We need an autosampler of our own to sell with the liquid chromatographs in our catalogue: a benchtop XYZ machine that works a syringe, with a drawer cooler for the samples, an injection valve, a wash station and a hand terminal. University and contract labs will buy it, about 500 a year, and they leave it running overnight. It sits in the upper middle of the market: cost matters, but dosing and easy service come first.

It has to hold at least 500 samples in standard 96-well plates (127.8 x 85.5 mm), and also take 2 ml vials in racks and deep-well plates, emptying them to the bottom. Samples stay at 4 °C in a 25 °C room. It uses the usual 100 µl syringe with 60 mm scale and a fixed needle 51 mm long and 0.72 mm thick, and doses in steps of 0.1 µl or finer. Allow 10 N to pierce a septum. Changing the syringe should need no tools. The injection side sees 300 bar, with 10-32 ports. The needle gets washed with two liquids, acids included, from bottles that stand on the machine. Labs also want somewhere to park a capillary probe. With the needle up, the machine must pass over everything on it, end to end in 2 s. Customers will want to shift the modules about.

Bench space is 750 wide, 800 deep and 750 mm high, leads and hoses aside, and it should stay under 25 kg. Motion and electronics run from a 36 V, 150 W adapter; the cooler may have its own supply. People work right beside it, so show them where it moves, and give them a stop key that never lets the needle drop. We have a normal instrument maker's machine shop and assembly room, plus the usual outside suppliers for castings, mouldings, sheet metal, profiles, printed parts, springs, circuit boards and coating.

# The design

## What the needle has to do

All sizes are in mm; x runs along the machine, y to the rear and z up from the bench.

Six 96-well plates hold 576 samples. I put two in each of three drawers. The needle must then reach both plates of an open drawer, the valve, two wash wells and a waste port. The travel is 400 in x, which also covers a side bar at the left, and 184 in y. In z, 210 takes the tip from 10 above the bench to 220, above the head's underside at 213.

Three loads size the drives and rails:
- **Sideways:** about 5 kg moves in x (an estimate). At 3 m/s² that takes 15 N, and I allow 5 N for friction.
- **Piercing:** 10 N at the septum, plus the springs that the slide works against.
- **Overhang:** a head of about 2.6 kg, well ahead of its supports.

## Layout

| Choice | Taken | Alternative, and why it loses |
|---|---|---|
| Fore-and-aft motion | The whole arm slides over one beam | On a fixed arm the head would retreat, but the arm would stay over the drawers |
| X, Y and Z drive | Toothed belt, 40 per turn | At 300 mm/s the belt needs 450 rpm; a screw of lead 10 needs 1,800, where a small stepper is weak |
| Opening drawers | A steel finger on the needle guide pulls a magnet in each front | A motor per drawer adds three drives, with their wiring |
| Mounting modules | Clamps on a dovetail along the beam | Fixed holes would not let labs shift modules |

The arm's tail reaches 259 behind the beam's middle and the cooler 360, so the moving arm costs no depth.

## Carrying the overhang

With the arm forward, the head's middle is about 250 ahead of the X rail: 2.6 x 9.8 x 0.25 = 6.4 N m. One 15 mm profile rail carries this on two blocks. On the arm, two blocks stand 79 apart on a 12 mm rail, and the head is 246 ahead of the front one. That block takes 25 x (246 + 79) / 79 = 103 N, against a static rating of about 3,900 N.

The beam is open at the back for cables and boards, so twist matters more than bending. The end caps restrain it. The droop at the needle has to be measured.

The cooler's middle lies 130 behind the beam's middle, and the legs' rear pads only 65. Two levelling feet under the cooler's rear wall, at 301, take that weight.

## Force on each axis

X, Y and Z use the same type of stepper. It holds 0.3 N m on a pitch radius of 6.37 (47 N) and gives about 31 N running.

| Axis | Worst need | Available |
|---|---|---|
| X | 15 + 5 = 20 N | 31 N |
| Y, opening a drawer | 15 for arm, head and drawer + 5 friction + 5 drawer catch = 25 N | 31 N |
| Z, piercing | 10 septum + 8.8 guide spring + 5.1 balance spring + 5 friction - 8 weight = 21 N | 31 N |
| Plunger | 20 N allowed for a tight seal | 62 N holding, about 41 N running |
| Valve | about 1 N m | 1 N m at 200 rpm, 2 N m peak |

A belt lets Z fall when the current goes. A spring-applied brake of 0.14 N m holds 0.14 / 0.00637 = 22 N against 8 N of slide and load.

## Keeping a thin needle straight

A free needle 51 long and 0.72 thick buckles at about π²EI / 4L² = 2.4 N, so it cannot pierce a septum. A lower guide rests on the vial and a floating upper guide steadies the needle at mid length. The free lengths are then about 21, and the limit rises to π²EI / L² = 57 N. Forward, though, the lower guide's slit stays open, so whether the needle can bow out there has to be tested. With its tip free, the 24 below the upper guide would buckle at π²EI / 4L² = 11 N at best; if it bows, this slit needs a keeper too. On the way out, the guide's spring holds the vial down with 4 to 8.8 N.

Both guides are slit, so the syringe comes off forward on its magnetic adapter. One knurled M2 screw bars the upper slit. Its collar, 4 long, keeps the head beside the guides, where fingers can grip it and the guides still close.

## Dosing

The plunger's screw has a lead of 6. One full step is 6 / 200 = 0.03 mm, or 0.05 µl. The syringe stands 20.5 ahead of the screw, so 60 N would tilt the nut. Two rail blocks 20 apart take that moment instead, at 60 x 20.5 / 20 = 62 N each.

## Drawers and cold

The finger draws a front out by 182.5, where Y ends. The guide's nose then pushes on the back of the drawer's plug, up to 245, and both plates lie under the needle. A peg on the tray lets the finger bring the drawer back.

The liner has about 0.27 m² of surface behind roughly 10 of foam: 0.27 x 0.035 / 0.010 x 21 = 20 W of leakage, plus the drawer mouths. The Peltier module that has to pump this out draws 60 W; what it pumps at its real temperature difference has to be worked out. The frame, rear wall and drawer plugs are acetal, so that cold metal does not touch the case.

## Materials and processes at 500 a year

| Pieces | Material | Process, and what it asks |
|---|---|---|
| Beam, arm, head, terminal body, clamps, legs, cooler liner | 6063 aluminium | Extruded, sawn, drilled in jigs: one section, with rail seats and screw ports built in |
| Carriage, crosshead, slide, brackets | 6061 aluminium | Milled from few sides: inside corners rounded for the cutter |
| Cooler case, vent box | 5052 aluminium, 1.5 thick | Laser-cut and folded |
| Cooler yoke | 304 stainless, 3 thick | Laser-cut and folded; leaves 4 for foam over the liner |
| Cooler frame, rear wall, plugs | Acetal | Cut from plate |
| Wash block and lid | Polypropylene, for the acids | Milled |
| Guard | Acrylic, 15 thick | Laser-cut strip, bent hot |
| Needle port | 316 stainless | Turned |

Extrusion dies pay at this volume because one die gives seat, dovetail and ports over the whole length. Moulds for the large housings would be shared by only 500 machines a year.

Rails, belts, motors, encoders, brake, syringe, injection valve, Peltier module and sensors are bought.

## Cables, stop and power

Flat cables roll in loops in x and y, and hang in a loop in z. The slide has a small board of its own, so that one cable serves everything on it. The stop key, a broken core in its loop or a pulled terminal plug cuts the supply of all drives, and the Z brake closes. The inlet is fused at 4 A: 144 W.

## Assembly and service

1. Rail, tensioner, carriage, motor and belt go into the beam, then the riser and the rear panel with its boards.
2. Cooler, valve drive, wash station, side bar and legs slide onto the dovetail, and the caps close it.
3. The arm goes onto the riser, then the head's chassis, the slide and the cover.
4. Guard, terminal and leads come last.

Shifting a module means slackening its jaw screws. Sliding a new one on means taking off the guard, a beam cap and a leg, with the beam propped up. As it could slip off its props, labs must hang modules from below instead, set on blocks: with the jaw drawn 5.3 out, the 8.1 wide hooks pass the 9 wide grooves.

## Check against the brief

| Target | Verdict |
|---|---|
| 500 samples | Met: 576 |
| Vials and deep-well plates, to the bottom | Met for vials, which are 32 high; missed for deep wells, as the needle goes 41 - 5 = 36 deep. The guides, 8 + 6 thick, must be thinner, as each millimetre off them adds one of depth, and so must the 8 thick drawer finger, which would otherwise land first; whether they still steady the needle, and the finger still draws a drawer, has to be tested. Deep-well plates also fit only the front nests, three in all |
| 4 °C in a 25 °C room | Not shown: the module's pumping is to be worked out, then the cooler tested |
| 0.1 µl steps | Met by calculation: 0.05 µl; repeatability to be tested |
| 10 N at the septum | Drive force met by calculation; the needle's bowing forward through the lower slit to be tested |
| Syringe change without tools | Met: the M2 screw at the upper slit is knurled, as a socket head would need a key |
| 300 bar | Met for the valve, rated 345 bar, with 10-32 ports; the sample loop and its joints to be tested |
| Two wash liquids, acids included | Fitted; flow from about 110 of head, or 25 as a bottle empties, and the stainless unions in acid, to be tested |
| Pass over everything | Met: with its sleeve on top of the side bar, the parked probe would stand 18 above the head's underside. The 52 high sleeve is therefore pressed through the 10 thick bar, up to its notch, which lowers it by 49 and puts the probe's nut 49 - 18 = 31 below the head and leaves room for the capillary's bend. The highest thing that the head crosses is an open top drawer's front, at 203: 10 below the head |
| End to end in 2 s | Met by calculation: 400 / 300 plus ramps, about 1.4 s |
| Shift modules | Met along the free length of the beam; to change their order they must be hung from below, as sliding them on would mean taking off the guard, a cap and a leg |
| 750 x 800 x 750 | Met: 644 x 705 x 642 |
| 25 kg | Met: 21.8 kg |
| 36 V, 150 W | Fused at 4 A, or 144 W; the peak draw is to be measured |
| Stop without dropping the needle | Holding met by calculation: 22 N against 8 N; any drop before the brake closes to be tested |
| Show where it moves | Met in front and at the sides; missed behind, where the arm's tail sweeps up to 259 from the beam's middle with nothing to mark it. A bow beyond 259 must do so; the cooler's 360 leaves the depth, but how it clears the wash bottles has to be worked out. The model that follows still lacks this bow and the thinner guides with their finger, and its release waits for both. The guard is neither an enclosure nor a handrail: the danger to hands from the needle, and in the gaps between head and guard, 24 in front and 13 at the sides, has to be assessed before release |
| Running overnight | Not shown: the axes have encoders to halt them on a following error, and the cooler a thermal cut-out and a drain, but an endurance run is still to be made |
| Cost | Not costed; parts and assembly hours have to be added up before release |

design.py (build123d, millimetres) builds the pieces and their assembly, and ends with product, the parts list, where each made piece names the folder of its shop programs. Its other words: bodies: what moves as one, the first standing still; joins: how the copies of a body hold; joints: a tree, each at 0 in the pose drawn; stops: copies that meet at the end of a range; couples: gears, screws, belts and cables; followers: pushed along until they touch; springs: their two ends; cables: drawn only; order: each copy with the way it comes from, and how far; show: about six seconds of the product at work; bends: pressed aside as the other moves; yearly: how many are made in a year; spec: the ratings, loads, sizes and flows of such a product; drives: what moves each axis; tools: tool points with their payload. Part 1 of 6:

FILE: design.py
"""Benchtop XYZ syringe autosampler with drawer cooler, injection valve, wash station and hand terminal."""
import functools
import math
from dataclasses import dataclass, replace

from build123d import *


RIGHT, LEFT, BACK, FRONT, UP, DOWN = (1, 0, 0), (-1, 0, 0), (0, 1, 0), (0, -1, 0), (0, 0, 1), (0, 0, -1)
CUT = Mode.SUBTRACT
SIDES = (-1, 1)

# Metric screws: pitch, clearance hole, counterbore; heads as diameter and height
PITCH = {2: 0.4, 2.5: 0.45, 3: 0.5, 4: 0.7, 5: 0.8, 6: 1.0}
CLEARANCE = {2: 2.4, 2.5: 2.9, 3: 3.4, 4: 4.5, 5: 5.5, 6: 6.6}
COUNTERBORE = {2: 4.2, 2.5: 5, 3: 6, 4: 8, 5: 10}
LEAD_IN = 0.4  # the chamfer at the mouth of every fit
EDGE_BREAK = 0.3  # on the cut edges that a hand meets, where a piece is too long for the tumbler
PRESS = 0.02  # a pressed pin's hole is reamed so much under size
CAP, SUNK, BUTTON, THUMB, HIGH_THUMB, LOW = "ISO4762", "ISO10642", "ISO7380", "knurled thumb screw", "knurled thumb screw with head 7 x 5 on collar 3.8 x 4,", "low-head rail screw"
HEADS = {CAP: {2: (3.8, 2), 2.5: (4.5, 2.5), 3: (5.5, 3), 4: (7, 4), 5: (8.5, 5)}, SUNK: {3: (6.72, 1.86), 4: (8.96, 2.48), 5: (11.2, 3.1)},
         BUTTON: {3: (5.7, 1.65), 4: (7.6, 2.2)}, THUMB: {4: (13, 4.5)}, HIGH_THUMB: {2: (7, 9)}, LOW: {2: (3, 0.7)}}


@dataclass(frozen=True)
class Fixing:
    """A pattern of screws. The points lie on the tapped face, the shanks point along way, and the heads bear grip before it."""
    standard: str
    d: float
    length: float
    grip: float
    way: tuple
    points: tuple

    def moved(self, place):
        return replace(self, way=way_of(place, self.way), points=[spot(place, p) for p in self.points])


def spot(place, point):
    """Where a point of a frame lies outside it."""
    return tuple(round(v, 4) + 0.0 for v in (place * Pos(*point)).position)


def way_of(place, way=UP):
    """Where a direction of a frame points outside it."""
    return spot(Location((0, 0, 0), place.orientation), way)


def on(point, way, across=None):
    """A place whose z points along way."""
    return Plane(point, x_dir=across or (BACK if abs(way[0]) > 0.9 else RIGHT), z_dir=way).location


def ahead(point, way, distance):
    return tuple(Vector(point) + Vector(way) * distance)


def against(way):
    return tuple(-Vector(way))


def row(count, pitch, centre=0):
    return [centre + (k - (count - 1) / 2) * pitch for k in range(count)]


def span(half, centre=0):
    return centre - half, centre + half


# ---- Axes: travel, and where they stand
X_TRAVEL, X_AT = 400, 83
Y_BACK, Y_FORWARD = 24, 160
Z_TRAVEL = 210
PLUNGER_TRAVEL, PLUNGER_LEAD = 62, 6
VALVE_TURN = 60
GUIDE_TRAVEL, LOCK_TRAVEL, DRAWER_TRAVEL = 41, 4, 245

# ---- Drive parts that X, Y and Z share: NEMA 17 stepper, GT2 belt 6 wide, 20 teeth
MOTOR_SIDE, MOTOR_LENGTH, MOTOR_HOLES, MOTOR_PILOT, MOTOR_SHAFT, MOTOR_TAIL, MOTOR_PLATE = 42.3, 34, 31, 22, 18, 4, 4
SHAFT_D, SHAFT_FLAT = 5, 2
FEEDBACK_D, FEEDBACK_T, BRAKE_D, BRAKE_T, TAIL_HUB_D, TAIL_PLAY, TAIL_THREAD = 26, 6, 32, 14, 9, 0.5, 5.5  # an encoder or a brake on the motor's back
BELT_PITCH, BELT_W, BELT_BACK, BELT_LAND, BELT_TOOTH = 2, 6, 0.38, 0.25, 0.7
TEETH, FLANGE_D, PULLEY_FACE, PULLEY_HUB, PULLEY_AT = 20, 16, 7, 5, 5.5
PITCH_R = round(TEETH * BELT_PITCH / (2 * math.pi), 2)
BELT_PLANE = PULLEY_AT + PULLEY_HUB + 1 + PULLEY_FACE / 2  # from the motor's face
PULLEY_SCREW = (0, SHAFT_FLAT, PULLEY_AT + PULLEY_HUB / 2)
IDLER_PLANE, IDLER_D = 10, 12  # from the stud's seat; the smooth wheel
GRIP_L, GRIP_T, GRIP_ACROSS, GRIP_HOLES, GRIP_OFFSET, GRIP_CHANNEL, GRIP_TENSION = 20, 4, (-3.5, 9.5), 12, 6.5, 0.6, 1
BUMPER_D, BUMPER_H, SHORT_BUMPER_H, BUMPER_STUD = 8, 8, 4.5, 3
# Every position sensor looks out of a round face in its top, near its tip, and sees 3 far; its back lies on metal, and only its target comes within 3 of its head's other sides
SENSOR_X, SENSOR_W, SENSOR_T, SENSOR_GRIP, SENSOR_FACE_X, SENSOR_FACE_D, SENSOR_FREE = (-6, 19), 8, 6.5, 3, 15.5, 6, 3
FLAG_D, FLAG_L, FLAG_GAP = 8, 12, 1  # the steel studs that the sensors of Y and the valve see
CLIP_L, CLIP_W, CLIP_H, CLIP_SLOT = 5, 14, 5.5, (12, 2.6)  # for flat cables


@dataclass(frozen=True)
class Guide:
    """A miniature profile rail and its block."""
    width: float
    height: float
    waist: float
    pitch: float
    grip: float
    top: float
    gap: float
    block_w: float
    block_l: float
    steel_l: float
    holes_along: float
    holes_across: float
    thread: float
    screw: float = 3


X_GUIDE = Guide(15, 10, 12.6, 40, 5.5, 16, 4, 32, 42.1, 26.7, 20, 25, 4)  # MGN15C
Y_GUIDE = Guide(12, 8, 10, 25, 3.5, 13, 3, 27, 34.7, 21.7, 15, 20, 3.5)  # MGN12C
Z_GUIDE = Guide(9, 6.5, 7.4, 20, 3, 10, 2, 20, 28.9, 18.9, 10, 15, 3)  # MGN9C
PLUNGER_GUIDE = Guide(5, 3.6, 4.2, 15, 2.8, 6, 1.5, 12, 16, 9.6, 0, 8, 2, 2)  # MGN5C
MOTOR_FIX = Fixing(SUNK, 3, 8, MOTOR_PLATE, DOWN, [(x, y, 0) for x in row(2, MOTOR_HOLES) for y in row(2, MOTOR_HOLES)])
GRIP_FIX = Fixing(CAP, 3, 10, GRIP_T, UP, [(x, GRIP_OFFSET, 0) for x in row(2, GRIP_HOLES)])
SENSOR_FIX = Fixing(CAP, 3, 6, SENSOR_GRIP, DOWN, [(0, 0, 0)])
FEEDBACK_FIX = Fixing(CAP, 2.5, 8, FEEDBACK_T - 2.7, UP, [(x, 0, 0) for x in row(2, 19)])
BRAKE_FIX = Fixing(CAP, 2.5, 16, BRAKE_T - 2.7, UP, [(0, y, 0) for y in row(2, 26)])


def rail_fixing(guide, count, length):
    return Fixing(CAP if guide.screw > 2 else LOW, guide.screw, length, guide.grip, DOWN, [(x, 0, 0) for x in row(count, guide.pitch)])


def block_holes(guide, places):
    return [spot(p, (x, y, guide.top)) for p in places for x in row(2 if guide.holes_along else 1, guide.holes_along) for y in row(2, guide.holes_across)]


# ---- Beam; its origin is the middle of its underside
BEAM_L, BEAM_D, BEAM_H, BEAM_Z, BEAM_R = 534, 80, 90, 222, 2.5
BEAM = Pos(0, 0, BEAM_Z)
CAP_T, BEAM_WALL, BEAM_FLOOR = 15, 3, 6.5
BEAM_END = BEAM_L / 2 - CAP_T
BEAM_OPENING = (11.2, 80.5)
PORT_Y, PORT_LOW, PORT_MID, PORT_HIGH = 34, 7, 44, 84.5
DOVETAIL_WIDE, DOVETAIL_NARROW, GROOVE_DEPTH, GROOVE_EDGE = 18, 15, 4, 27
CAP_POCKET_Y, CAP_POCKET_Z, CAP_POCKET_DEPTH = 26, (16, 46), 10
BEAM_PORTS = [(y, z) for y in span(PORT_Y) for z in (PORT_LOW, PORT_HIGH)]
CAP_FIX = {s: Fixing(CAP, 4, 20, CAP_T - 4.4, (-s, 0, 0), [(s * BEAM_END, y, z) for y, z in [*BEAM_PORTS, (PORT_Y, PORT_MID)]]) for s in SIDES}

# X drive
X_SEAT_Y, X_RAIL_Z, X_RAIL_L, X_RAIL_HOLES, X_BLOCK_PITCH = -31, 66, 492, 13, 46
X_RAIL = on((0, X_SEAT_Y, X_RAIL_Z), BACK)
X_RAIL_FIX = rail_fixing(X_GUIDE, X_RAIL_HOLES, 10).moved(X_RAIL)
X_MOTOR_X, X_MOTOR_Y, X_BELT_Z, X_SPAN = 228, -12, 28.5, 460
X_BELT_Y, X_IDLER_X = X_MOTOR_Y - BELT_PLANE, X_MOTOR_X - X_SPAN
X_MOTOR = on((X_MOTOR_X, X_MOTOR_Y, X_BELT_Z), FRONT)
X_IDLER_SEAT = X_BELT_Y + IDLER_PLANE
X_IDLER = on((X_IDLER_X, X_IDLER_SEAT, X_BELT_Z), FRONT)
X_FOOT_TOP, X_FOOT_BACK, X_IDLER_BRACKET, X_IDLER_WALL, X_TENSION = 20, 2, (-249, -218), 6, 2
X_MOTOR_FOOT, X_MOTOR_FOOT_TOP, X_BRACKET_SCREWS_X = (173, 206), 26.5, 195  # the motor bracket's foot is the home sensor's seat
X_SLIDER_TOP, X_LUG_T, X_NUT_BAR, X_NUT_BAR_Y = 14, 5, (-240, -220), (-10, 0)
X_BRACKET_FIX = Fixing(SUNK, 4, 16, BEAM_FLOOR, UP, [(x, -6, BEAM_FLOOR) for x in row(2, 11, X_BRACKET_SCREWS_X)])
X_TENSIONER_FIX = Fixing(SUNK, 4, 20, X_SLIDER_TOP, UP, [(x, sum(X_NUT_BAR_Y) / 2, X_SLIDER_TOP) for x in row(2, 10, sum(X_NUT_BAR) / 2)])
X_JACK, X_JACK_L = (X_NUT_BAR[0], sum(X_NUT_BAR_Y) / 2, (X_SLIDER_TOP + X_FOOT_TOP) / 2), 10  # the tip of the screw that tightens the belt
X_IDLER_FIX = Fixing(CAP, 4, 12, X_IDLER_WALL, FRONT, [spot(X_IDLER, (0, 0, 0))])
X_BUMPERS = {s: on((s * BEAM_END, -11, X_RAIL_Z), (-s, 0, 0)) for s in SIDES}
X_SENSOR = on((X_MOTOR_FOOT[0] - SENSOR_X[0], X_MOTOR_Y, X_MOTOR_FOOT_TOP), UP, RIGHT)  # the carriage's lug passes over its face, from 6.5 ahead of the bumper
X_LANE, X_FLOOR_CLIP, X_CARRIAGE_CLIP, X_LOOP_AT = 0.5, 22, 23, -44  # the flat cables' loop

# Rear panel, its sockets and the two boards behind it
PANEL_T, PANEL_TOP, SOCKET_Z = 3, 58, 25.5
PANEL_OUT = BEAM_D / 2
PANEL_IN = PANEL_OUT - PANEL_T
PANEL_TONGUE_T, PANEL_TONGUE_H, PANEL_PLAY, PANEL_RIB = 1.4, 2.6, 0.2, 1.5  # its lower edge stands in a groove of the beam
AUX_AT, SERIAL_AT, INTERFACE_AT, WASH_AT, TERMINAL_AT, SWITCH_AT, FUSE_AT, INLET_AT = (on((x, PANEL_OUT, SOCKET_Z), BACK) for x in (-126, -62, 2, 110, 206, -158, -196, -224))
DSUB = {9: (25, 16.9, 19.3), 15: (33.3, 25.2, 27.5)}  # D-sub shells E and A, IEC 60807-3: hole pitch, widths of shell and rear body
DSUB_SHELL_H, DSUB_FLANGE, DSUB_NOSE, DSUB_BODY_H, DSUB_BODY, DSUB_CUPS, JACK_THREAD = 8.4, 1, 6, 10.7, 4.5, 10, 2.85  # jack posts 4-40 UNC
INLET_D, WASH_SOCKET_D, FUSE_D, ROUND_SOCKET_PITCH, ROUND_SOCKET_FLANGE, ROUND_SOCKET_L, FUSE_L = 16, 8, 12, 1, 2, 9, 26  # panel threads M16, M8 and M12 x 1
MODULAR_CUTOUT, MODULAR_PLUG, MODULAR_L = (14, 15), (9.7, 6.6), 13  # modular jack 6P6C
ROCKER_CUTOUT = (22, 13)
BOARD_T, BOARD_H, BOARD_Z, BOARD_POST, BOARD_INSET = 1.6, 44, 34, 13, 4
MOTOR_BOARD_L, PROCESSOR_BOARD_L = 176, 120
MOTOR_BOARD, PROCESSOR_BOARD = (on((x, PANEL_IN - BOARD_POST, BOARD_Z), FRONT) for x in (104, -52))


def board_holes(length):
    return [(x, y, 0) for x in span(length / 2 - BOARD_INSET) for y in span(BOARD_H / 2 - BOARD_INSET)]


def dsub_fixing(pins):
    """The studs of the two jack posts."""
    return Fixing("jack post", 3, 5, DSUB_FLANGE, DOWN, [(x, 0, 0) for x in row(2, DSUB[pins][0])])


MOTOR_BOARD_HOLES, PROCESSOR_BOARD_HOLES = [*board_holes(MOTOR_BOARD_L), (-6, 0, 0)], board_holes(PROCESSOR_BOARD_L)
BOARD_SEATS = [spot(b, p) for b, holes in ((MOTOR_BOARD, MOTOR_BOARD_HOLES), (PROCESSOR_BOARD, PROCESSOR_BOARD_HOLES)) for p in holes]
BOARD_FIX = Fixing(BUTTON, 3, 6, BOARD_T, BACK, BOARD_SEATS)
BOARD_POST_FIX = Fixing(BUTTON, 3, 8, PANEL_T, FRONT, [ahead(p, BACK, BOARD_POST) for p in BOARD_SEATS])
PANEL_DSUBS = [(9, AUX_AT), (9, SERIAL_AT), (15, INTERFACE_AT)]
PANEL_ROUNDS = [(INLET_D, INLET_AT), (WASH_SOCKET_D, WASH_AT), (FUSE_D, FUSE_AT)]

# Where the plugs stand on each board
BOARD_PLUGS = {
    "Motor board": {"supply": (-72, -15), "aux": (-47, -16), "wash": (-32, -15), "x sensor": (-19, -16), "y axis": (8, -16), "head": (24, -16), "x encoder": (53, -16), "x motor": (68, -16), "link": (-60, 16)},
    "Processor board": {"serial": (-42, -16), "interface": (6, -16), "terminal": (40, -16), "link": (34, 16)},
    "Head board": {"slide": (-81, -4.5), "z encoder": (-82, 5), "arm": (12, 4.5), "z sensor": (11, -4.5), "brake": (75, -4.5), "z motor": (85, 0)},
    "Slide board": {"lock": (-24.5, 0), "guide": (-18.5, 0), "home": (-12.5, 0), "motor": (-6.5, 0), "encoder": (-0.5, 0), "head": (25.5, 0)},
    "Terminal board": {"cord": (-30, -21), "encoder": (-10, -21), "keypad": (12, -21), "display": (34, -21)},
}

# ---- Module clamp; its origin, and that of each module, is the middle of its underside
CLAMP_W, CLAMP_H, CLAMP_HALF, CLAMP_SPLIT, HOOK_H, HOOK_EDGE, JAW_GAP = 26, 12, 31, -16, 3.5, 23.5, 1
HANG_Z = BEAM_Z - CLAMP_H
JAW_FIX = Fixing(CAP, 4, 20, CLAMP_HALF + CLAMP_SPLIT - 4.4, BACK, [(0, CLAMP_SPLIT, 6.5)])
HANG_FIX = Fixing(SUNK, 4, 20, CLAMP_H, DOWN, [(7, -9, 0), (-7, 9, 0)])

# Legs and feet
LEG_WALL, FOOT_W, FOOT_T, FOOT_R, FOOT_Y, PAD_D, PAD_T, PAD_INSET = 2.5, 25, 10, 3, (-205, 73), 12, 1.5, 8
LEG_H = HANG_Z - FOOT_T - PAD_T
LEGS = [Pos(x, 0, HANG_Z) for x in (-225, BEAM_END - CLAMP_W / 2)]
FOOT_FIX = Fixing(SUNK, 4, 20, FOOT_T, UP, [(x, y, -LEG_H) for x, y, _ in HANG_FIX.points])
PADS = [leg * Pos(0, y, -LEG_H - FOOT_T) for leg in LEGS for y in (FOOT_Y[0] + PAD_INSET, FOOT_Y[1] - PAD_INSET)]
ROD_D, ROD_L, ROD_Y, ROD_Z = 14, 110, -22, 195
ROD_SEAT = (CLAMP_W / 2, ROD_Y, ROD_Z - HANG_Z)
ROD_FIX = Fixing(CAP, 5, 35, CLAMP_W, RIGHT, [ROD_SEAT])
ROD = LEGS[1] * on(ROD_SEAT, RIGHT)

# Guard, in the beam's frame
GUARD_T, GUARD_R, GUARD_FRONT, GUARD_TAIL, GUARD_PLAY, GUARD_NOTCH_R, GUARD_Z = 15, 15, -345, 33, 0.5, 2, (-19, 25)
GUARD_WASHER = (12, 4.3, 1)
GUARD_FIX = {s: Fixing(CAP, 4, 30, GUARD_WASHER[2] - GUARD_Z[0], UP, [(s * (BEAM_L - GUARD_T) / 2, y, 0) for y in (-8, 24)]) for s in SIDES}

CARRIAGE = BEAM * Pos(X_AT, 0, 0)
X_BLOCKS = [Pos(x, 0, 0) * X_RAIL for x in row(2, X_BLOCK_PITCH)]
CARRIAGE_L, CARRIAGE_T, CARRIAGE_H = 88, 7, 31
CARRIAGE_FRONT = X_SEAT_Y + X_GUIDE.top
CARRIAGE_BACK = CARRIAGE_FRONT + CARRIAGE_T
X_GRIP_X, X_GRIP_Z = -9, X_BELT_Z + PITCH_R - BELT_LAND
X_GRIP = Pos(X_GRIP_X, X_BELT_Y, X_GRIP_Z)
X_BLOCK_FIX = Fixing(CAP, 3, 10, CARRIAGE_T, FRONT, block_holes(X_GUIDE, X_BLOCKS))
RISER_W, TONGUE_T, TONGUE_FLANGE, RISER_Y, RISER_R, RISER_TOP = 56, 10, (84, 14, 19), (44, 67), 20, 91.5
TONGUE_FIX = Fixing(CAP, 4, 20, TONGUE_FLANGE[1], FRONT, [(x, CARRIAGE_BACK, z) for x in row(2, 74) for z in row(2, 10, X_RAIL_Z)])
RISER_FIX = Fixing(CAP, 4, 25, 17, UP, [(-20, 60, RISER_TOP), (-2, 60, RISER_TOP), (-11, 49.5, RISER_TOP)])
RISER_DOWELS, DOWEL_D, DOWEL_L = [(x, 49, RISER_TOP) for x in (-21, 8.5)], 4, 16
X_CLIPS = (on((X_FLOOR_CLIP, X_LANE, BEAM_FLOOR), UP), on((X_CARRIAGE_CLIP, X_LANE, X_RAIL_Z - TONGUE_FLANGE[2] / 2), DOWN))

# ---- Arm and crosshead; their origin is on the arm's underside, over the beam's middle
ARM_W, ARM_H, ARM_Y, ARM_GAP, ARM_WALL, ARM_R, NOSE_T, TAIL_T = 70, 55, (-86, 235), 3, 2, 2.5, 10, 4
ARM_LIFT = BEAM_H + ARM_GAP
ARM = CARRIAGE * Pos(0, 0, ARM_LIFT)
ARM_INSIDE = (ARM_Y[0] + NOSE_T, ARM_Y[1] - TAIL_T)
ARM_PORTS = [(-30.8, 4), (30.8, 4), (30.8, 50.8)]
NOSE_FIX = Fixing(CAP, 3, 16, NOSE_T - 3.3, BACK, [(x, ARM_INSIDE[0], z) for x, z in ARM_PORTS])
TAIL_FIX = Fixing(SUNK, 3, 12, TAIL_T, FRONT, [(x, ARM_INSIDE[1], z) for x, z in ARM_PORTS])
NOSE_WINDOW = ((-26, 30), (23, 33))

# Y drive
Y_RAIL_X, Y_SEAT_Z, Y_RIB_X, Y_RAIL_L, Y_RAIL_HOLES, Y_BLOCK_PITCH, SHOULDER = 19, 46.5, 12.7, 305, 12, 79, 1.2
Y_RAIL = on((Y_RAIL_X, sum(ARM_INSIDE) / 2, Y_SEAT_Z), DOWN, BACK)
Y_RAIL_FIX = rail_fixing(Y_GUIDE, Y_RAIL_HOLES, 8).moved(Y_RAIL)
Y_MOTOR_X, Y_MID, Y_MOTOR_Z, Y_IDLER_PITCH, Y_IDLER_Z = 8, 9.5, 29, 51, 16.5
Y_MOTOR = on((Y_MOTOR_X, Y_MID, Y_MOTOR_Z), RIGHT)
Y_BELT_X = Y_MOTOR_X + BELT_PLANE
Y_RUN_Z = Y_IDLER_Z - IDLER_D / 2 - BELT_BACK
Y_BLOCKS = [on((Y_RAIL_X, y, Y_SEAT_Z), DOWN, BACK) for y in row(2, Y_BLOCK_PITCH, Y_MID)]
CROSS_HALF, TOWER_X, TOWER_GAP, SHELF_X, CROSS_SHELF_T, CROSS_FOOT_X, CROSS_FOOT_T = 57, (4, Y_BELT_X - IDLER_PLANE), 21.8, 32.5, 5, -26, 10
CROSS_Z = (RISER_TOP - ARM_LIFT, Y_SEAT_Z - Y_GUIDE.top)
Y_IDLERS = [on((TOWER_X[1], y, Y_IDLER_Z), RIGHT) for y in row(2, Y_IDLER_PITCH, Y_MID)]
Y_IDLER_FIX = Fixing(CAP, 4, 16, TOWER_X[1] - TOWER_X[0], RIGHT, [spot(p, (0, 0, 0)) for p in Y_IDLERS])
Y_BLOCK_HOLES = block_holes(Y_GUIDE, Y_BLOCKS)
Y_TOWER_FIX = Fixing(CAP, 3, 30, 27, UP, [p for p in Y_BLOCK_HOLES if p[0] < Y_RAIL_X])
Y_SHELF_FIX = Fixing(CAP, 3, 8, CROSS_SHELF_T, UP, [p for p in Y_BLOCK_HOLES if p[0] > Y_RAIL_X])
ANCHOR_L, ANCHOR_H, ANCHOR_SCREW_Z = 22, 11, 6
Y_GRIP_Y = (ARM_INSIDE[0] + ANCHOR_L / 2, ARM_INSIDE[1] - ANCHOR_L / 2)
Y_GRIPS = [Pos(Y_BELT_X, y, Y_RUN_Z - BELT_LAND) * Rot(0, 0, 90) for y in Y_GRIP_Y]
ANCHOR_NOSE_FIX = Fixing(SUNK, 4, 20, NOSE_T, BACK, [spot(Y_GRIPS[0], (-ANCHOR_L / 2, 1, ANCHOR_SCREW_Z))])
ANCHOR_TAIL_FIX = Fixing(SUNK, 4, 12, TAIL_T, FRONT, [spot(Y_GRIPS[1], (ANCHOR_L / 2, 1, ANCHOR_SCREW_Z))])
Y_BUMPERS = [on((sum(TOWER_X) / 2, y, 13), way) for y, way in zip(ARM_INSIDE, (BACK, FRONT))]
Y_SENSOR = on((TOWER_X[0], Y_MID - CROSS_HALF - SHORT_BUMPER_H + SENSOR_FREE + SENSOR_X[1], 18.5), LEFT, FRONT)
Y_FLAG = on((TOWER_X[0] - SENSOR_T - FLAG_GAP - FLAG_D / 2, ARM_INSIDE[0], Y_SENSOR.position.Z), BACK)  # on the nose; it comes before the sensor's face 5 ahead of the bumper
Y_LANE, Y_LOOP_AT = -17, 145  # the head cable's loop, and where it leaves the roof
Y_CLIPS = (on((Y_LANE, RISER_Y[0] + 3, CROSS_Z[0] + CROSS_FOOT_T), UP, BACK), on((Y_LANE, -60, ARM_H - ARM_WALL), DOWN, BACK))
DUCT_Y, DUCT_W, DUCT_H, DUCT_SLOT = (-48, 116), 20, 1.8, (13, 1.2)  # it holds that cable under the roof, 1 above the motor, as far back as the loop never comes
Y_DUCT = on((Y_LANE, sum(DUCT_Y) / 2, ARM_H - ARM_WALL), DOWN, BACK)

# ---- Head; its origin is the middle of its lower rear edge
HEAD_W, HEAD_D, HEAD_H, HEAD_Z, HEAD_R = 78, 60, 429, 213, 4
HEAD = Pos(X_AT, ARM_Y[0], HEAD_Z)
ARM_ON_HEAD = Pos(0, -ARM_Y[0], BEAM_Z + ARM_LIFT - HEAD_Z)
COVER_T, COVER_PLAY, COVER_LIP, HEAD_CAP_T, HEAD_SPIGOT = 1.6, 0.4, 2, 3, 3
SPIGOT_PLAY = 0.25  # a side: it takes up the extruded cover's 0.3 of scatter, and is filled with epoxy
CHASSIS_IN, CHASSIS_BACK, CHASSIS_H = 34, 4, HEAD_H - HEAD_CAP_T - HEAD_SPIGOT
CHASSIS_OUT = HEAD_W / 2 - COVER_T - COVER_PLAY
CHASSIS_WALL = CHASSIS_OUT - CHASSIS_IN
WINDOW_W, WINDOW_Z, WINDOW_R, WINDOW_LAP, WINDOW_T = 42, (8, 208), 9, 4, 1.5
COVER_FIX = {s: Fixing(CAP, 2.5, 3, 0, (-s, 0, 0), [(s * CHASSIS_OUT, -23, 242)]) for s in SIDES}
HEAD_FIX = Fixing(SUNK, 4, 12, CHASSIS_BACK, BACK, [(x, ARM_Y[0], z) for x, z in ((-8, 45), (14, 45), (-4, 11))])
HEAD_CABLE_HOLE, HEAD_CABLE_D = (19, ARM_Y[0], sum(NOSE_WINDOW[1]) / 2), 12  # it passes the cable's plug, 10 x 5

# Z drive
Z_RAIL_X, Z_SEAT_Y, Z_RIB_W, Z_RAIL_L, Z_RAIL_HOLES = -20, -9, 10, 290, 15
Z_RAIL = on((Z_RAIL_X, Z_SEAT_Y, Z_RAIL_L / 2 + 1), FRONT, UP)
Z_RAIL_FIX = rail_fixing(Z_GUIDE, Z_RAIL_HOLES, 8).moved(Z_RAIL)
Z_BELT_X, Z_BELT_Y, Z_IDLER_Z, Z_SPAN, Z_TENSION = CHASSIS_IN - IDLER_PLANE, -26, 11, 376, 1.5
Z_BELT_PLANE = 9  # from the motor's face: this pulley's hub points outward
Z_MOTOR_X, Z_MOTOR_Z = Z_BELT_X - Z_BELT_PLANE, Z_IDLER_Z + Z_SPAN
Z_MOTOR = on((Z_MOTOR_X, Z_BELT_Y, Z_MOTOR_Z), RIGHT)
Z_MOTOR_FIX = replace(MOTOR_FIX, standard=BUTTON).moved(Z_MOTOR)
Z_IDLER = on((CHASSIS_IN, Z_BELT_Y, Z_IDLER_Z), LEFT)
Z_BRIDGE = (Z_MOTOR_Z + 22, Z_MOTOR_Z + 32)
Z_BRACKET_FIX = Fixing(SUNK, 3, 10, CHASSIS_WALL, LEFT, [(CHASSIS_IN, y, sum(Z_BRIDGE) / 2) for y in row(3, 14, Z_BELT_Y)])
Z_IDLER_FIX = Fixing(SUNK, 4, 10, CHASSIS_WALL, LEFT, [spot(Z_IDLER, (0, 0, 0))])
Z_SENSOR = on((CHASSIS_IN - SENSOR_FREE - SENSOR_W / 2, -CHASSIS_BACK, 272), FRONT, DOWN)  # the slide's ear rises before its face
RING_SIZE, READER_X, READER_T = (FLANGE_D, 9, 1.5), (-5, 10.5), 3.5  # the Z encoder: a magnet ring on the idler, and its read head
Z_RING = Z_IDLER * Pos(0, 0, IDLER_PLANE - PULLEY_FACE / 2 - 1 - RING_SIZE[2])
Z_READER = Z_IDLER * Pos(-15, 0, 0)
HEAD_BOARD_L, HEAD_BOARD_W, HEAD_SPACER = 196, 20, 3
HEAD_BOARD_HOLES = [(x, 0, 0) for x in row(3, HEAD_BOARD_L / 2 - BOARD_INSET)]
HEAD_BOARD = on((CHASSIS_IN - HEAD_SPACER, -46.5, 270), LEFT, UP)
HEAD_BOARD_SEATS = [spot(HEAD_BOARD, p) for p in HEAD_BOARD_HOLES]
HEAD_BOARD_FIX = Fixing(SUNK, 3, 10, CHASSIS_WALL, LEFT, [ahead(p, RIGHT, HEAD_SPACER) for p in HEAD_BOARD_SEATS])
Z_LANE, CABLE_ARM_Y, CABLE_FOOT_Y, CABLE_FOOT_T, CABLE_BRACKET_Z = 13, (-51, -48), (-56, -40), 10, (161, 171)  # the slide's flat cable hangs in a loop between two clips
CABLE_BRACKET_FIX = Fixing(SUNK, 3, 8, CHASSIS_WALL, LEFT, [(CHASSIS_IN, y, sum(CABLE_BRACKET_Z) / 2) for y in row(2, 8, sum(CABLE_FOOT_Y) / 2)])
HEAD_CLIP = on((Z_LANE, CABLE_ARM_Y[0], sum(CABLE_BRACKET_Z) / 2), FRONT, UP)
SPRING_D, SPRING_WIRE, SPRING_COILS, SPRING_FREE, SPRING_TENSION = 10, 0.7, 160, 130, 0.8  # the balance spring, 1.1 to 5.1 N
SPRING_X, SPRING_Y, SPRING_POST_D, SPRING_POST_L = -15, -41, 3, 25
UPPER_POST = on((-CHASSIS_IN, SPRING_Y, 360), RIGHT)

# ---- Z slide; its origin is under the head's, at the slide's lower end
SLIDE_Z, SLIDE_X, SLIDE_H, SLIDE_FACE, SLIDE_SKIN, SLIDE_BACK, SLIDE_RIB = 60, (-32, 18), 222, -27, 4, -12, 3
SLIDE = Pos(X_AT, ARM_Y[0], SLIDE_Z)
SLIDE_DROP = HEAD_Z - SLIDE_Z
SLIDE_FLOOR, SLIDE_SEAT, SLIDE_EDGE = SLIDE_FACE + SLIDE_SKIN, Z_SEAT_Y - Z_GUIDE.top, -16.2
ROD_BLOCK_X, ROD_BLOCK_H, SEAT_FROM, SEAT_EDGE, TOP_BLOCK_FROM = -14.5, 28, 158, -9.3, 198
Z_BLOCKS = [on((Z_RAIL_X, Z_SEAT_Y, z), FRONT, UP) for z in row(2, 33, 190)]
Z_BLOCK_FIX = Fixing(CAP, 3, 8, 5.5, BACK, block_holes(Z_GUIDE, Z_BLOCKS))
EAR_X, EAR_Z = 33.5, 200
EAR_FACE = Z_BELT_Y + PITCH_R - BELT_LAND
Z_GRIP = on((Z_BELT_X, EAR_FACE, EAR_Z), BACK, UP)
Z_BUMPERS = [on((CHASSIS_IN, -15, EAR_Z - SLIDE_DROP + z), LEFT) for z in (-(GRIP_L + BUMPER_D) / 2, Z_TRAVEL + (GRIP_L + BUMPER_D) / 2)]
LOWER_POST = on((SPRING_X, SLIDE_FACE, 155.5), FRONT)
SPRING_ENDS = [(X_AT + SPRING_X, ARM_Y[0] + SPRING_Y, z) for z in (spot(SLIDE * LOWER_POST, (0, 0, 0))[2] + SPRING_POST_D / 2, spot(HEAD * UPPER_POST, (0, 0, 0))[2] - SPRING_POST_D / 2)]
SPRING_FITTED = SPRING_ENDS[1][2] - SPRING_ENDS[0][2]
LIGHTENING_D, LIGHTENING = 11, [(-8, 44), (8, 44), (-8, 60)]
MAGNET_D, MAGNET_T, MAGNET_Z = 8, 3, (12, 80)
PIN_D, PIN_L, ADAPTER_PINS = 3, 8, [(x, SLIDE_FACE, 8) for x in span(10.5)]

SCREW_Y, SCREW_D, JOURNAL_D, SCREW_Z, NUT_D, NUT_Z, NUT_DIMPLE = -19.5, 5, 4, (96, 233.5), 9, (97, 117), 0.8
NUT_SCREW = (0, SCREW_Y - NUT_D / 2 + NUT_DIMPLE, sum(NUT_Z) / 2)  # the tip of its set screw
BEARING_D, BEARING_W, BEARING_RING = 9, 4, 5.6
SCREW_AXIS = Pos(0, SCREW_Y, 0)
BEARINGS = [SCREW_AXIS * Pos(0, 0, SLIDE_H - k * BEARING_W) for k in (2, 1)]
KEEPER_HALF, KEEPER_T, KEEPER_BORE, KEEPER_SPACER = 14.5, 2, 7.5, 2.5
KEEPER_FIX = Fixing(BUTTON, 3, 6, KEEPER_T, DOWN, [(s * 11, SCREW_Y + s * 4, SLIDE_H) for s in SIDES])
SLOT_W, SLOT_R, SLOT_PLAY = 10, 1.6, 0.5  # block and carrier pass the slot without touching it
PLUNGER_RAIL_Z, PLUNGER_RAIL_L, PLUNGER_RAIL_HOLES, RAIL_SHOULDER, RIB_GAP_FROM = 138, 100, 7, 1, 68  # the carrier runs on this rail, which lies against the foot of the right rib
PLUNGER_RAIL_X = SLIDE_X[1] - SLIDE_RIB - PLUNGER_GUIDE.width / 2
PLUNGER_RAIL = on((PLUNGER_RAIL_X, SLIDE_FLOOR, PLUNGER_RAIL_Z), BACK, UP)
PLUNGER_RAIL_FIX = rail_fixing(PLUNGER_GUIDE, PLUNGER_RAIL_HOLES, 6).moved(PLUNGER_RAIL)
PLUNGER_BLOCKS = [on((PLUNGER_RAIL_X, SLIDE_FLOOR, z), BACK, UP) for z in NUT_Z]
SMALL_SIDE, SMALL_LENGTH, SMALL_HOLES, SMALL_FACE, SMALL_PLATE, COUPLING_D, COUPLING_L = 28, 45, 23, 255, 3.5, 12, 20
PLUNGER_MOTOR = on((0, SCREW_Y, SMALL_FACE), DOWN, LEFT)
COUPLING = SCREW_AXIS * Pos(0, 0, SLIDE_H + KEEPER_SPACER)
COUPLING_WAY, COUPLING_SCREWS = FRONT, [(0, JOURNAL_D / 2, 5), (0, SHAFT_FLAT, 15)]
SMALL_FIX = Fixing(CAP, 2.5, 6, SMALL_PLATE, DOWN, [(x, y, 0) for x in row(2, SMALL_HOLES) for y in row(2, SMALL_HOLES)])
MOUNT_T, MOUNT_LUG_X, MOUNT_NECK, MOUNT_Z = 2.5, Z_LANE + CLIP_W / 2, 6, (200, 230)
MOUNT_FIX = Fixing(BUTTON, 3, 8, MOUNT_T, BACK, [(10.5, SLIDE_FACE, z) for z in (205, 217)])
MOUNT_RIB_Y = SCREW_Y - SMALL_SIDE / 2
SLIDE_CLIP = on((Z_LANE, SLIDE_FACE - MOUNT_T, 226), FRONT, UP)
SLIDE_BOARD_L, SLIDE_BOARD_W, SLIDE_BOARD_HOLES = 72, 15, [(-32, 0, 0), (11, 0, 0)]  # everything on the slide plugs into it
SLIDE_BOARD = on((MOUNT_NECK - SLIDE_BOARD_W / 2, MOUNT_RIB_Y - HEAD_SPACER, MOUNT_Z[0] + SLIDE_BOARD_L / 2), FRONT, UP)
SLIDE_BOARD_SEATS = [spot(SLIDE_BOARD, p) for p in SLIDE_BOARD_HOLES]
SLIDE_BOARD_FIX = Fixing(BUTTON, 3, 10, HEAD_SPACER + BOARD_T, BACK, [ahead(p, BACK, HEAD_SPACER) for p in SLIDE_BOARD_SEATS])
DRIVE_BLOCK_W, DRIVE_BLOCK_Y, DRIVE_BLOCK_Z, DRIVE_NOSE_Y, DRIVE_NOSE_Z = 15, (-30.5, -12.5), (92, 130), -46, (113, 120)
DRIVE_SPLIT = SLIDE_FACE - SLOT_PLAY  # between the block in front and the nut's carrier behind
CARRIER_W, CARRIER_SEAT, CARRIER_ARM_TOP, HOME_VANE_Y, HOME_VANE_Z = 12.4, SLIDE_FLOOR + PLUNGER_GUIDE.top, 122, -14.7, 84
CARRIER_FIX = Fixing(CAP, 2, 6, DRIVE_BLOCK_Y[1] - CARRIER_SEAT, FRONT, block_holes(PLUNGER_GUIDE, PLUNGER_BLOCKS))
SLOT_Z = (DRIVE_BLOCK_Z[0], DRIVE_BLOCK_Z[1] + PLUNGER_TRAVEL)  # its upper end stops the plunger
PLUNGER_OVERRUN = 1  # the plunger finds its zero on the barrel's bottom, while the carrier is still so far from the slot's lower end
DRIVE_BLOCK_FIX = Fixing(SUNK, 3, 6, DRIVE_SPLIT - DRIVE_BLOCK_Y[0], BACK, [(0, DRIVE_SPLIT, z) for z in (96.5, 125.5)])
PLUNGER_SENSOR = on((0, SLIDE_FLOOR, 72), BACK, UP)  # the carrier's vane comes down before its face

# Syringe, 100 microlitres with a 60 scale and a 51 needle of gauge 22s, and what holds it
NEEDLE_Y, NEEDLE_D, NEEDLE_L, BARREL_D, BARREL_BORE, BARREL_Z, HUB_L, BARREL_FLANGE_D, BARREL_FLANGE_T = -40, 0.72, 51, 7.7, 1.46, (1, 83), 8, 14, 3
NEEDLE_AXIS = Pos(0, NEEDLE_Y, 0)
NEEDLE_TIP = BARREL_Z[0] - NEEDLE_L
BUTTON_D, BUTTON_Z, BUTTON_FLANGE_D, BUTTON_FLANGE_T = 5, (86, 97.5), 8, 2.5
HOLDER_W, HOLDER_Y, HOLDER_LIP, HOLDER_TOP, HOLDER_WALL = 15, (-47, -31), 3, 10, 2.5
HOLDER_Z = (BUTTON_Z[1] - BUTTON_FLANGE_T - HOLDER_LIP, DRIVE_NOSE_Z[0])
DISC_D, DISC_T, STUD_L, KNURLED_NUT_D, KNURLED_NUT_T = 12, 4, 30, 13, 5
ADAPTER_W, ADAPTER_T, ADAPTER_Z, ADAPTER_RIB, ADAPTER_RIB_Y, NOTCH_RIB_Z = 35, 5, (4, 89), 6, -41, 28
ADAPTER_FACE = SLIDE_FACE - ADAPTER_T
LATCH_D, LATCH_FINGER, LATCH_FINGER_W, LATCH_TOP, LATCH_PIN_D, LATCH_PIN_L, RING_BORE, RING_CORD = 13, 14, 7, 14.9, 4, 16, 4, 1.5
LATCH_TURN, LATCH_STOP_R, LATCH_STOP_D, LATCH_STOP_L, LATCH_STOP_H = 90, 5.8, 2.5, 6, 2
LATCH = on((11, ADAPTER_FACE, 53), FRONT)
LATCH_STOP = LATCH * Pos(0, -LATCH_STOP_R, 0)
LATCH_UNDER = ADAPTER_FACE - NEEDLE_Y + BARREL_D / 2

# Needle guides and their lock
GUIDE_ROD_D, GUIDE_ROD_X, GUIDE_ROD_Y, GUIDE_ROD_THREAD, SHORT_ROD_TOP = 4, 10, -19.5, 6, 40
BUSH_D, BUSH_L = 5.5, 4  # two bushes guide the long rod, and one keeps the short rod from swinging
BUSHES = [Pos(x, GUIDE_ROD_Y, z) for x, z in ((-GUIDE_ROD_X, LEAD_IN), (GUIDE_ROD_X, LEAD_IN), (-GUIDE_ROD_X, ROD_BLOCK_H - BUSH_L))]
UPPER_GUIDE_T, UPPER_GUIDE_DROP, LOWER_GUIDE_T, GUIDE_EYE, GUIDE_NOSE = 6, 20, 8, 5, 5.5
UPPER_GUIDE_Z = (-UPPER_GUIDE_DROP - UPPER_GUIDE_T, -UPPER_GUIDE_DROP)
LOWER_GUIDE_TOP = -UPPER_GUIDE_T - GUIDE_TRAVEL
NEEDLE_SLIT, SLIT_MOUTH, FINGER_D, FINGER_L, FINGER_THREAD, FINGER_STUD = 0.9, 4, 8, 27, 4, 9  # the needle passes the slits freely
NEEDLE_KEEPER_FIX, KEEPER_SEAT_D = Fixing(HIGH_THUMB, 2, 8, 0, LEFT, [(3.5, NEEDLE_Y - 1.6, sum(UPPER_GUIDE_Z) / 2)]), 4  # it bars the upper slit once the needle is in
FINGER = on((0, GUIDE_ROD_Y + GUIDE_EYE, LOWER_GUIDE_TOP - LOWER_GUIDE_T / 2), BACK)
GUIDE_RODS = [Pos(x, GUIDE_ROD_Y, LOWER_GUIDE_TOP) for x in span(GUIDE_ROD_X)]
HANGER_SEAT, HANGER_ROOM = 5, 9  # the upper guide hangs on one screw
UPPER_GUIDE_FIX = Fixing(CAP, 3, 30, UPPER_GUIDE_DROP + HANGER_SEAT, DOWN, [(0, GUIDE_ROD_Y, UPPER_GUIDE_Z[1])])
GUIDE_ROD_FIX = Fixing(CAP, 2.5, 10, LOWER_GUIDE_T - 2.7, UP, [spot(p, (0, 0, 0)) for p in GUIDE_RODS])
FLAG_X, FLAG_W, FLAG_Z, LEDGE_X = (-27, -7), 6.4, (106, 113), -23
FLAG_FIX = Fixing(CAP, 2.5, 12, FLAG_Z[1] - FLAG_Z[0], DOWN, [(-GUIDE_ROD_X, GUIDE_ROD_Y, FLAG_Z[0])])
RETURN_D, RETURN_WIRE, RETURN_COILS, RETURN_FREE, RETURN_TENSION, RETURN_X, RETURN_SEAT, EYE_L = 6, 0.65, 100, 75, 2.3, -19, 5, 6  # the guide's spring, 4 to 8.8 N
EYES = [on((RETURN_X, GUIDE_ROD_Y, z), way) for z, way in ((RETURN_SEAT, UP), (FLAG_Z[0], DOWN))]
RETURN_ENDS = [spot(SLIDE * p, (0, 0, EYE_L)) for p in EYES]
RETURN_FITTED = RETURN_ENDS[1][2] - RETURN_ENDS[0][2]
SOLENOID_D, SOLENOID_L, SOLENOID_PIN = 13, 20, 2.5
SOLENOID = on((-23, SLIDE_FACE, FLAG_Z[1] + 1.5), FRONT)
WEDGE_X, WEDGE_Y, WEDGE_Z, WEDGE_SLOPE = (SLIDE_X[0], -14), -50, (90, 152), 15
SOLENOID_LEAD = (WEDGE_X[1], -43, SOLENOID.position.Z)
WEDGE_FIX = Fixing(SUNK, 3, 10, SLIDE_SKIN, FRONT, [(-22, SLIDE_FACE, z) for z in (130, 144)])
GUIDE_SENSOR = on((0, SLIDE_FLOOR, 51), BACK, DOWN)  # the short rod's vane covers its face at rest, and leaves it after 1.5 of lift; the needle comes out after 5
VANE_X, VANE_HUB_X, VANE_Y, VANE_BLADE_Y, VANE_Z = (-4, 14), 6.5, (-22.5, -12.5), -15, (34, SHORT_ROD_TOP)
VANE_SCREW = (GUIDE_ROD_X, GUIDE_ROD_Y + GUIDE_ROD_D / 2, sum(VANE_Z) / 2)  # the tip of the set screw with which its trip point is set

# ---- Terminal; its origin is the middle of its face
TERMINAL_W, TERMINAL_L, TERMINAL_T, TERMINAL_R, TERMINAL_LEAN, TERMINAL_FACE, TERMINAL_BACK, SIDE_CAP_T = 102, 177, 24, 4, 35, 2.2, 3, 3
TERMINAL_HALF = TERMINAL_W / 2 - SIDE_CAP_T
ROD_IN_TERMINAL = (-26, -40.5)
TERMINAL = Pos(326, ROD_Y, ROD_Z) * Rot(90 - TERMINAL_LEAN, 0, 0) * Pos(0, -ROD_IN_TERMINAL[0], -ROD_IN_TERMINAL[1])
TERMINAL_PORTS = [(y, -11) for y in span(83)]
SIDE_CAP_FIX = {s: Fixing(SUNK, 3, 12, SIDE_CAP_T, (-s, 0, 0), [(s * TERMINAL_HALF, y, z) for y, z in TERMINAL_PORTS]) for s in SIDES}
DISPLAY_SIDE, DISPLAY_Y, FOIL_T, KEY_SIZE = 65, 37.5, 0.4, (17, 15)
KEYS = [*[(x, -14) for x in row(4, 19.5)], *[(x, -39) for x in span(33)]]
KNOB_D, KNOB_Z, KNOB_Y, KNOB_RECESS, ENTER_D, ENTER_T, DIMPLE_R, DIMPLE_DEPTH, DIMPLE_AT = 41, (1, 11), -48, 2.5, 16, 3, 5, 2.5, 14
ENTER_PUSH, ENTER_PLAY, ENTER_ROD, ENTER_SEAT = 0.5, 0.6, 3.5, 1
ENCODER_BUSH, ENCODER_SHAFT = 7, 6  # EC11 encoder with two shafts: M7 x 0.75 bush; the outer shaft turns, the inner one pushes
ENCODER_PLAY, ENCODER_FLAT, KNOB_SCREW_D, KNOB_SCREW_L, KNOB_THREAD_R, KNOB_WAY_D = 0.04, 2.8, 2, 5, 9, 2.9  # the knob slips on by hand, and a set screw bears on the shaft's flat, over 1 of wall
KNOB_HUB = (KNOB_Z[0] + KNOB_RECESS, KNOB_Z[1] - ENTER_T)
KNOB_SCREW = (0, -ENCODER_FLAT, sum(KNOB_HUB) / 2)  # its tip
KNOB = Pos(0, KNOB_Y, 0)
ENTER = KNOB * Pos(0, 0, KNOB_Z[1] - ENTER_T + ENTER_PUSH)
TERMINAL_BOARD_SIZE, TERMINAL_BOARD_Y, TERMINAL_BOARD_Z = (2 * TERMINAL_HALF - 0.4, 60), 10, -18.5
TERMINAL_BOARD = Pos(0, TERMINAL_BOARD_Y, TERMINAL_BOARD_Z)
TAIL_SLOT, CORD_HOLE, GROMMET_D = (0, -76), (0, -72), 8
CRADLE_W, CRADLE_Y, CRADLE_T, CRADLE_BOSS = 70, (-58, 8), 4, 24

CRADLE_FIX = Fixing(BUTTON, 3, 8, CRADLE_T, UP, [(x, y, -TERMINAL_T) for x in span(26) for y in (CRADLE_Y[0] + 6, CRADLE_Y[1] - 6)])
CRADLE_LOCK = (8, ROD_IN_TERMINAL[0], ROD_IN_TERMINAL[1] - CRADLE_BOSS / 2)
CRADLE_LOCK_FIX = Fixing(THUMB, 4, 8, 8 - (CRADLE_BOSS - ROD_D) / 2, UP, [CRADLE_LOCK])

# ---- Valve drive
VALVE_DRIVE = Pos(143, 0, HANG_Z)
DRIVE_W, DRIVE_H, DRIVE_Y, DRIVE_WALL, DRIVE_ROOF, DRIVE_R, DRIVE_FRONT_T, DRIVE_REAR_T = 58, 82, (-40, 51), 3, 6, 3, 8, 6
DRIVE_FACE, VALVE_Z = DRIVE_Y[0] - DRIVE_FRONT_T, -58
DRIVE_PORTS = [(x, z) for x in span(23) for z in (-6, 6 - DRIVE_H)]
DRIVE_FRONT_FIX = Fixing(CAP, 4, 12, DRIVE_FRONT_T - 4.4, BACK, [(x, DRIVE_Y[0], z) for x, z in DRIVE_PORTS])
DRIVE_REAR_FIX = Fixing(SUNK, 4, 16, DRIVE_REAR_T, FRONT, [(x, DRIVE_Y[1], z) for x, z in DRIVE_PORTS])
DRIVE_PINS, DRIVE_PIN_D, DRIVE_PIN_L, DRIVE_PIN_IN = [(x, DRIVE_FACE, -30) for x in span(22.5)], 4, 55, 6
DRIVE_SOCKET = on((0, DRIVE_Y[1] + DRIVE_REAR_T, -66), BACK)
VALVE = on((0, DRIVE_FACE, VALVE_Z), FRONT)  # z runs forward along the valve, y is up
STANDOFF_D, STANDOFF_L, STANDOFF_BORE, STANDOFF_THREAD, COLLAR_D, COLLAR_L, COLLAR_SLIT = 18, 26, 7, 12, 30, 14, 1
VALVE_D, VALVE_SPLIT, VALVE_NOSE, VALVE_SHAFT, ROTOR_D, NEEDLE_PORT_AT, PORT_SEAT = 28, 53, 68, 6, 14, 61, 13
COLLAR_Z = span(COLLAR_L / 2, STANDOFF_L)
COLLAR_FIX = Fixing(CAP, 3, 10, 3.5, FRONT, [(12, -COLLAR_SLIT / 2, STANDOFF_L)])
STATOR_FIX = Fixing(CAP, 3, 16, 11, DOWN, [spot(Rot(0, 0, a), (10.8, 0, VALVE_SPLIT)) for a in (0, 120, 240)])
SEAL_FACE_R, PASSAGE_D, PORT_SPLAY, ROTOR_L, LUG_R, LUG_D = 4, 0.8, 15, 12, 7.5, 3
PORT_DEPTH, PORT_CONE, PORT_CONE_L, PORT_PILOT = 5.6, 3.4, 2, 0.8  # a 10-32 coned port: thread, cone, and the pilot in which the tube bottoms
SPLAYED_PORTS = {a: Rot(0, 0, a) * Pos(SEAL_FACE_R, 0, VALVE_SPLIT) * Rot(0, PORT_SPLAY, 0) * Pos(0, 0, 15.5) for a in range(150, 450, VALVE_TURN)}
LOOP_PORTS, LOOP_NUT = [SPLAYED_PORTS[210], SPLAYED_PORTS[390]], (6.35, 3, 5)
PORT_THREAD, PORT_PITCH, PORT_THREAD_L, PORT_D, PORT_H, PORT_NECK, PORT_GAP, SLEEVE_D = 4.83, 0.794, 6, 12, 10, 8, 1, 1.6  # 10-32 UNF, for 1/16 inch tube
PORT_EYE, SEAL_D, SEAL_BORE, SEAL_FLARE, SEAL_TOP, FERRULE_SQUEEZE = 0.8, 1.59, 0.7, 1.2, 5.2, 0.04  # the port bears on the ferrule alone
SEAL_FLOOR = -PORT_GAP - PORT_DEPTH - PORT_CONE_L - PORT_PILOT
NEEDLE_PORT = VALVE * on((0, PORT_SEAT + PORT_GAP, NEEDLE_PORT_AT), BACK)
GEAR_MOTOR_D, GEAR_MOTOR_L, GEAR_SHAFT_L, GEAR_PILOT, GEAR_POST, GEAR_PLATE = 32, 60, 13, 16, 18, (50, 34, 4)
GEAR_SEAT = -DRIVE_FRONT_T - GEAR_POST
GEAR_FACE = GEAR_SEAT - GEAR_PLATE[2]
GEAR_POSTS = [(x, 0, -DRIVE_FRONT_T) for x in span(21)]
GEAR_PLATE_FIX = Fixing(BUTTON, 3, 10, GEAR_PLATE[2], UP, [(x, y, GEAR_SEAT) for x, y, _ in GEAR_POSTS])
GEAR_MOTOR_FIX = Fixing(SUNK, 3, 8, GEAR_PLATE[2], DOWN, [(x, y, GEAR_FACE) for x in span(9.2) for y in span(9.2)])
HUB_D, HUB_Z, HUB_SCREWS, HUB_SCREW_D = 16, (-24, -9), (-20.5, -12.5), 4
VALVE_FLAG = Pos(0, 0, -DRIVE_FRONT_T - SENSOR_T - FLAG_GAP - FLAG_D / 2) * Rot(0, 0, 90 - VALVE_TURN / 2) * on((HUB_D / 2, 0, 0), RIGHT)  # at each stop it stands before one sensor's face
VALVE_SENSORS = [VALVE * on((x, 29.5, -DRIVE_FRONT_T), DOWN, FRONT) for x in span(9.5)]

# ---- Hangers, wash station, bottle shelf and side bar
WASH, SIDE = Pos(198, 0, HANG_Z), Pos(-196, 0, HANG_Z)
BAR_W, BAR_T, HANGER_H, HANGER_Y, HANGER_T = 30, 10, 90, (-28, 16), 8
HANGER_HOLES = [(0, y, -HANGER_H) for y in (-9, 7)]
SHELF_BAR_W, SHELF_BAR_T, SHELF_BAR_END = 25, 16, 270
WASH_TOP = -HANGER_H - SHELF_BAR_T
WASH_FIX = Fixing(CAP, 4, 35, SHELF_BAR_T + BAR_T, UP, HANGER_HOLES)
SIDE_FIX = Fixing(CAP, 4, 20, BAR_T, UP, HANGER_HOLES)
BLOCK_W, BLOCK_Y, BLOCK_STEP, BLOCK_H, LID_T, LID_CROWN, LID_CROWN_Y = 29, (-198, -76), -104, 27, 6, 11, (-183.5, -123)
BLOCK_BOTTOM = WASH_TOP - BLOCK_H
BLOCK_FIX = Fixing(CAP, 4, 20, 14.5, UP, [(x, y, WASH_TOP - BAR_T) for x, y in ((-9, -97), (9, -83))])
LID_FIX = Fixing(THUMB, 4, 14, LID_T, DOWN, [(0, y, WASH_TOP) for y in (-190.5, -114)])
WELLS_Y, WASTE_Y, DRAIN_Y, OUTLET_Y, LINER_D, LINER_L, GUTTER_W, GUTTER_DEPTH, DRAIN_Z = (-156, -133), -175, -122, -92, 8, 13, 12, 5, BLOCK_BOTTOM + 11.5
WASTE_D, WASTE_DEPTH, CHANNEL_X, CHANNEL_W, LID_RING, LID_RING_DEPTH = 8, 13, 9.5, 4, 16, 1
UNION_L, FLUID_THREAD, WASH_PLATE = 25, 6, (28, 60, 3)  # M6 ports, sealed with PTFE tape
UNION_STUD, WASH_POST_STUD, NIPPLE_STUD, DRAIN_PLUG_L = 12, 6, 9, 10
WASH_PLATE_TOP, WASH_MID = BLOCK_BOTTOM - UNION_L, sum(WELLS_Y) / 2
WASH_POSTS = [(s * 9, WASH_MID + s * 25, BLOCK_BOTTOM) for s in SIDES]
WASH_PLATE_FIX = Fixing(BUTTON, 3, 8, WASH_PLATE[2], UP, [(x, y, WASH_PLATE_TOP) for x, y, _ in WASH_POSTS])
WASH_VALVE_D, WASH_VALVE_H, WASH_COIL_H, INLET_ANGLE = 19, 13, 21, 140
WASH_VALVES = [Pos(0, y, WASH_PLATE_TOP - WASH_PLATE[2]) * Rot(0, 0, INLET_ANGLE) for y in WELLS_Y]
WASH_INLET = on((WASH_VALVE_D / 2, 0, -WASH_VALVE_H / 2), RIGHT)
SHELF_T, SHELF_SIZE, SHELF_CORNER, SHELF_MID, SHELF_LEFT, SHELF_SLOT = 2, (162, 191), 39, 174.5, -12.5, 36
SHELF_FIX = Fixing(BUTTON, 4, 10, SHELF_T, DOWN, [(2, y, -HANGER_H) for y in (120, 264)])
POST_D, POST_H, POST_CAP, POST_SLOT_X, POST_SLOT_Y = 8, 60, (10, 14, 1), 128, span(51.5, SHELF_MID)
FIXED_POSTS = [(44, SHELF_MID + s * y) for s in SIDES for y in (14.5, 87.5)]
POST_FIX = Fixing(BUTTON, 4, 10, SHELF_T, UP, [(x, y, SHELF_T - HANGER_H) for x, y in [*FIXED_POSTS, *zip((117, 127), POST_SLOT_Y)]])
SIDE_BAR_END, SIDE_HOLE_Y, SIDE_HOLE_D, RED_NUT_Y, CAPILLARY_Y, PROBE_Y = -250, -197, 19, -64, -83, -234
SLEEVE_OD, SLEEVE_H, SLEEVE_BORE, SLEEVE_STEP, SLEEVE_FLOOR, SLEEVE_NOTCH, STEM_D = 22, 52, 16, 40, 22, (5, 3), 10
STEM_TOP, STEM_CAP, STEM_FLANGE, STEM_GROOVE_W, STEM_GROOVE_FLOOR, STEM_GROOVE_Z = 106, 4, 5, 4, 1, (52, 92)
STEM_CAP_FIX = Fixing(CAP, 2, 6, STEM_CAP - 2, DOWN, [spot(Rot(0, 0, a), (8, 0, STEM_TOP - STEM_CAP)) for a in range(45, 360, 90)])
PROBE = Pos(0, PROBE_Y, SLEEVE_NOTCH[1] - HANGER_H - SLEEVE_H)  # the sleeve is sunk into the side bar up to its notch, so that the head passes over the probe

# ---- Drawer cooler, with its supply and controller in a box of their own; its origin is the middle of its lower front edge
COOLER_W, COOLER_L, COOLER_H, SHEET_T, FRAME_T = 195, 351, 202, 1.5, 10
COOLER_AT = (-12.5, -45, 18)
COOLER = Pos(*COOLER_AT)
COOLER_IN, COOLER_ROOF, REAR_WALL_Y = COOLER_W / 2 - SHEET_T, COOLER_H - SHEET_T, COOLER_L - FRAME_T
COOLER_CLAMP_X, YOKE_TOP, YOKE_T, YOKE_BEND, YOKE_FLANGE, YOKE_Y = span(60), HANG_Z - COOLER_AT[2], 3, 4, 22, span(CLAMP_HALF, -COOLER_AT[1])
COOLER_CLAMPS = [Pos(x, -COOLER_AT[1], YOKE_TOP) for x in COOLER_CLAMP_X]
NOTCH_W = CLAMP_W + 2
CASE_SEAM = span(0.4, 128)
CASE_FIX, PAN_FIX = ({s: Fixing(BUTTON, 4, 10, SHEET_T, (-s, 0, 0), [(s * COOLER_IN, y, z) for y in (FRAME_T / 2, COOLER_L - FRAME_T / 2) for z in heights]) for s in SIDES} for heights in ([192], [24, 97]))
YOKE_FIX = {s: Fixing(BUTTON, 4, 6, SHEET_T, (-s, 0, 0), [(s * COOLER_IN, y, YOKE_TOP - 15) for y in row(2, 46, sum(YOKE_Y) / 2)]) for s in SIDES}
YOKE_HANG_FIX = replace(HANG_FIX, length=16)
LINER_HALF, LINER_Z, LINER_WALL, LINER_ROOF, LINER_END = 81, (9.5, 185), 3, 2.5, 321
LINER_IN = LINER_HALF - LINER_WALL
LINER_PORTS = [(x, z) for x in span(74.5) for z in (68.5, 128.5)]
# Condensate runs down the floor into a gutter, and out at the back; in front the lowest sill is a dam 5.7 above the gutter, sealed by a gasket
FLOOR_FALL, GUTTER_Z, KEEL_Z, KEEL_HALF, DRAIN_BORE = (13, 11.5), 9, 6.5, 4, 7
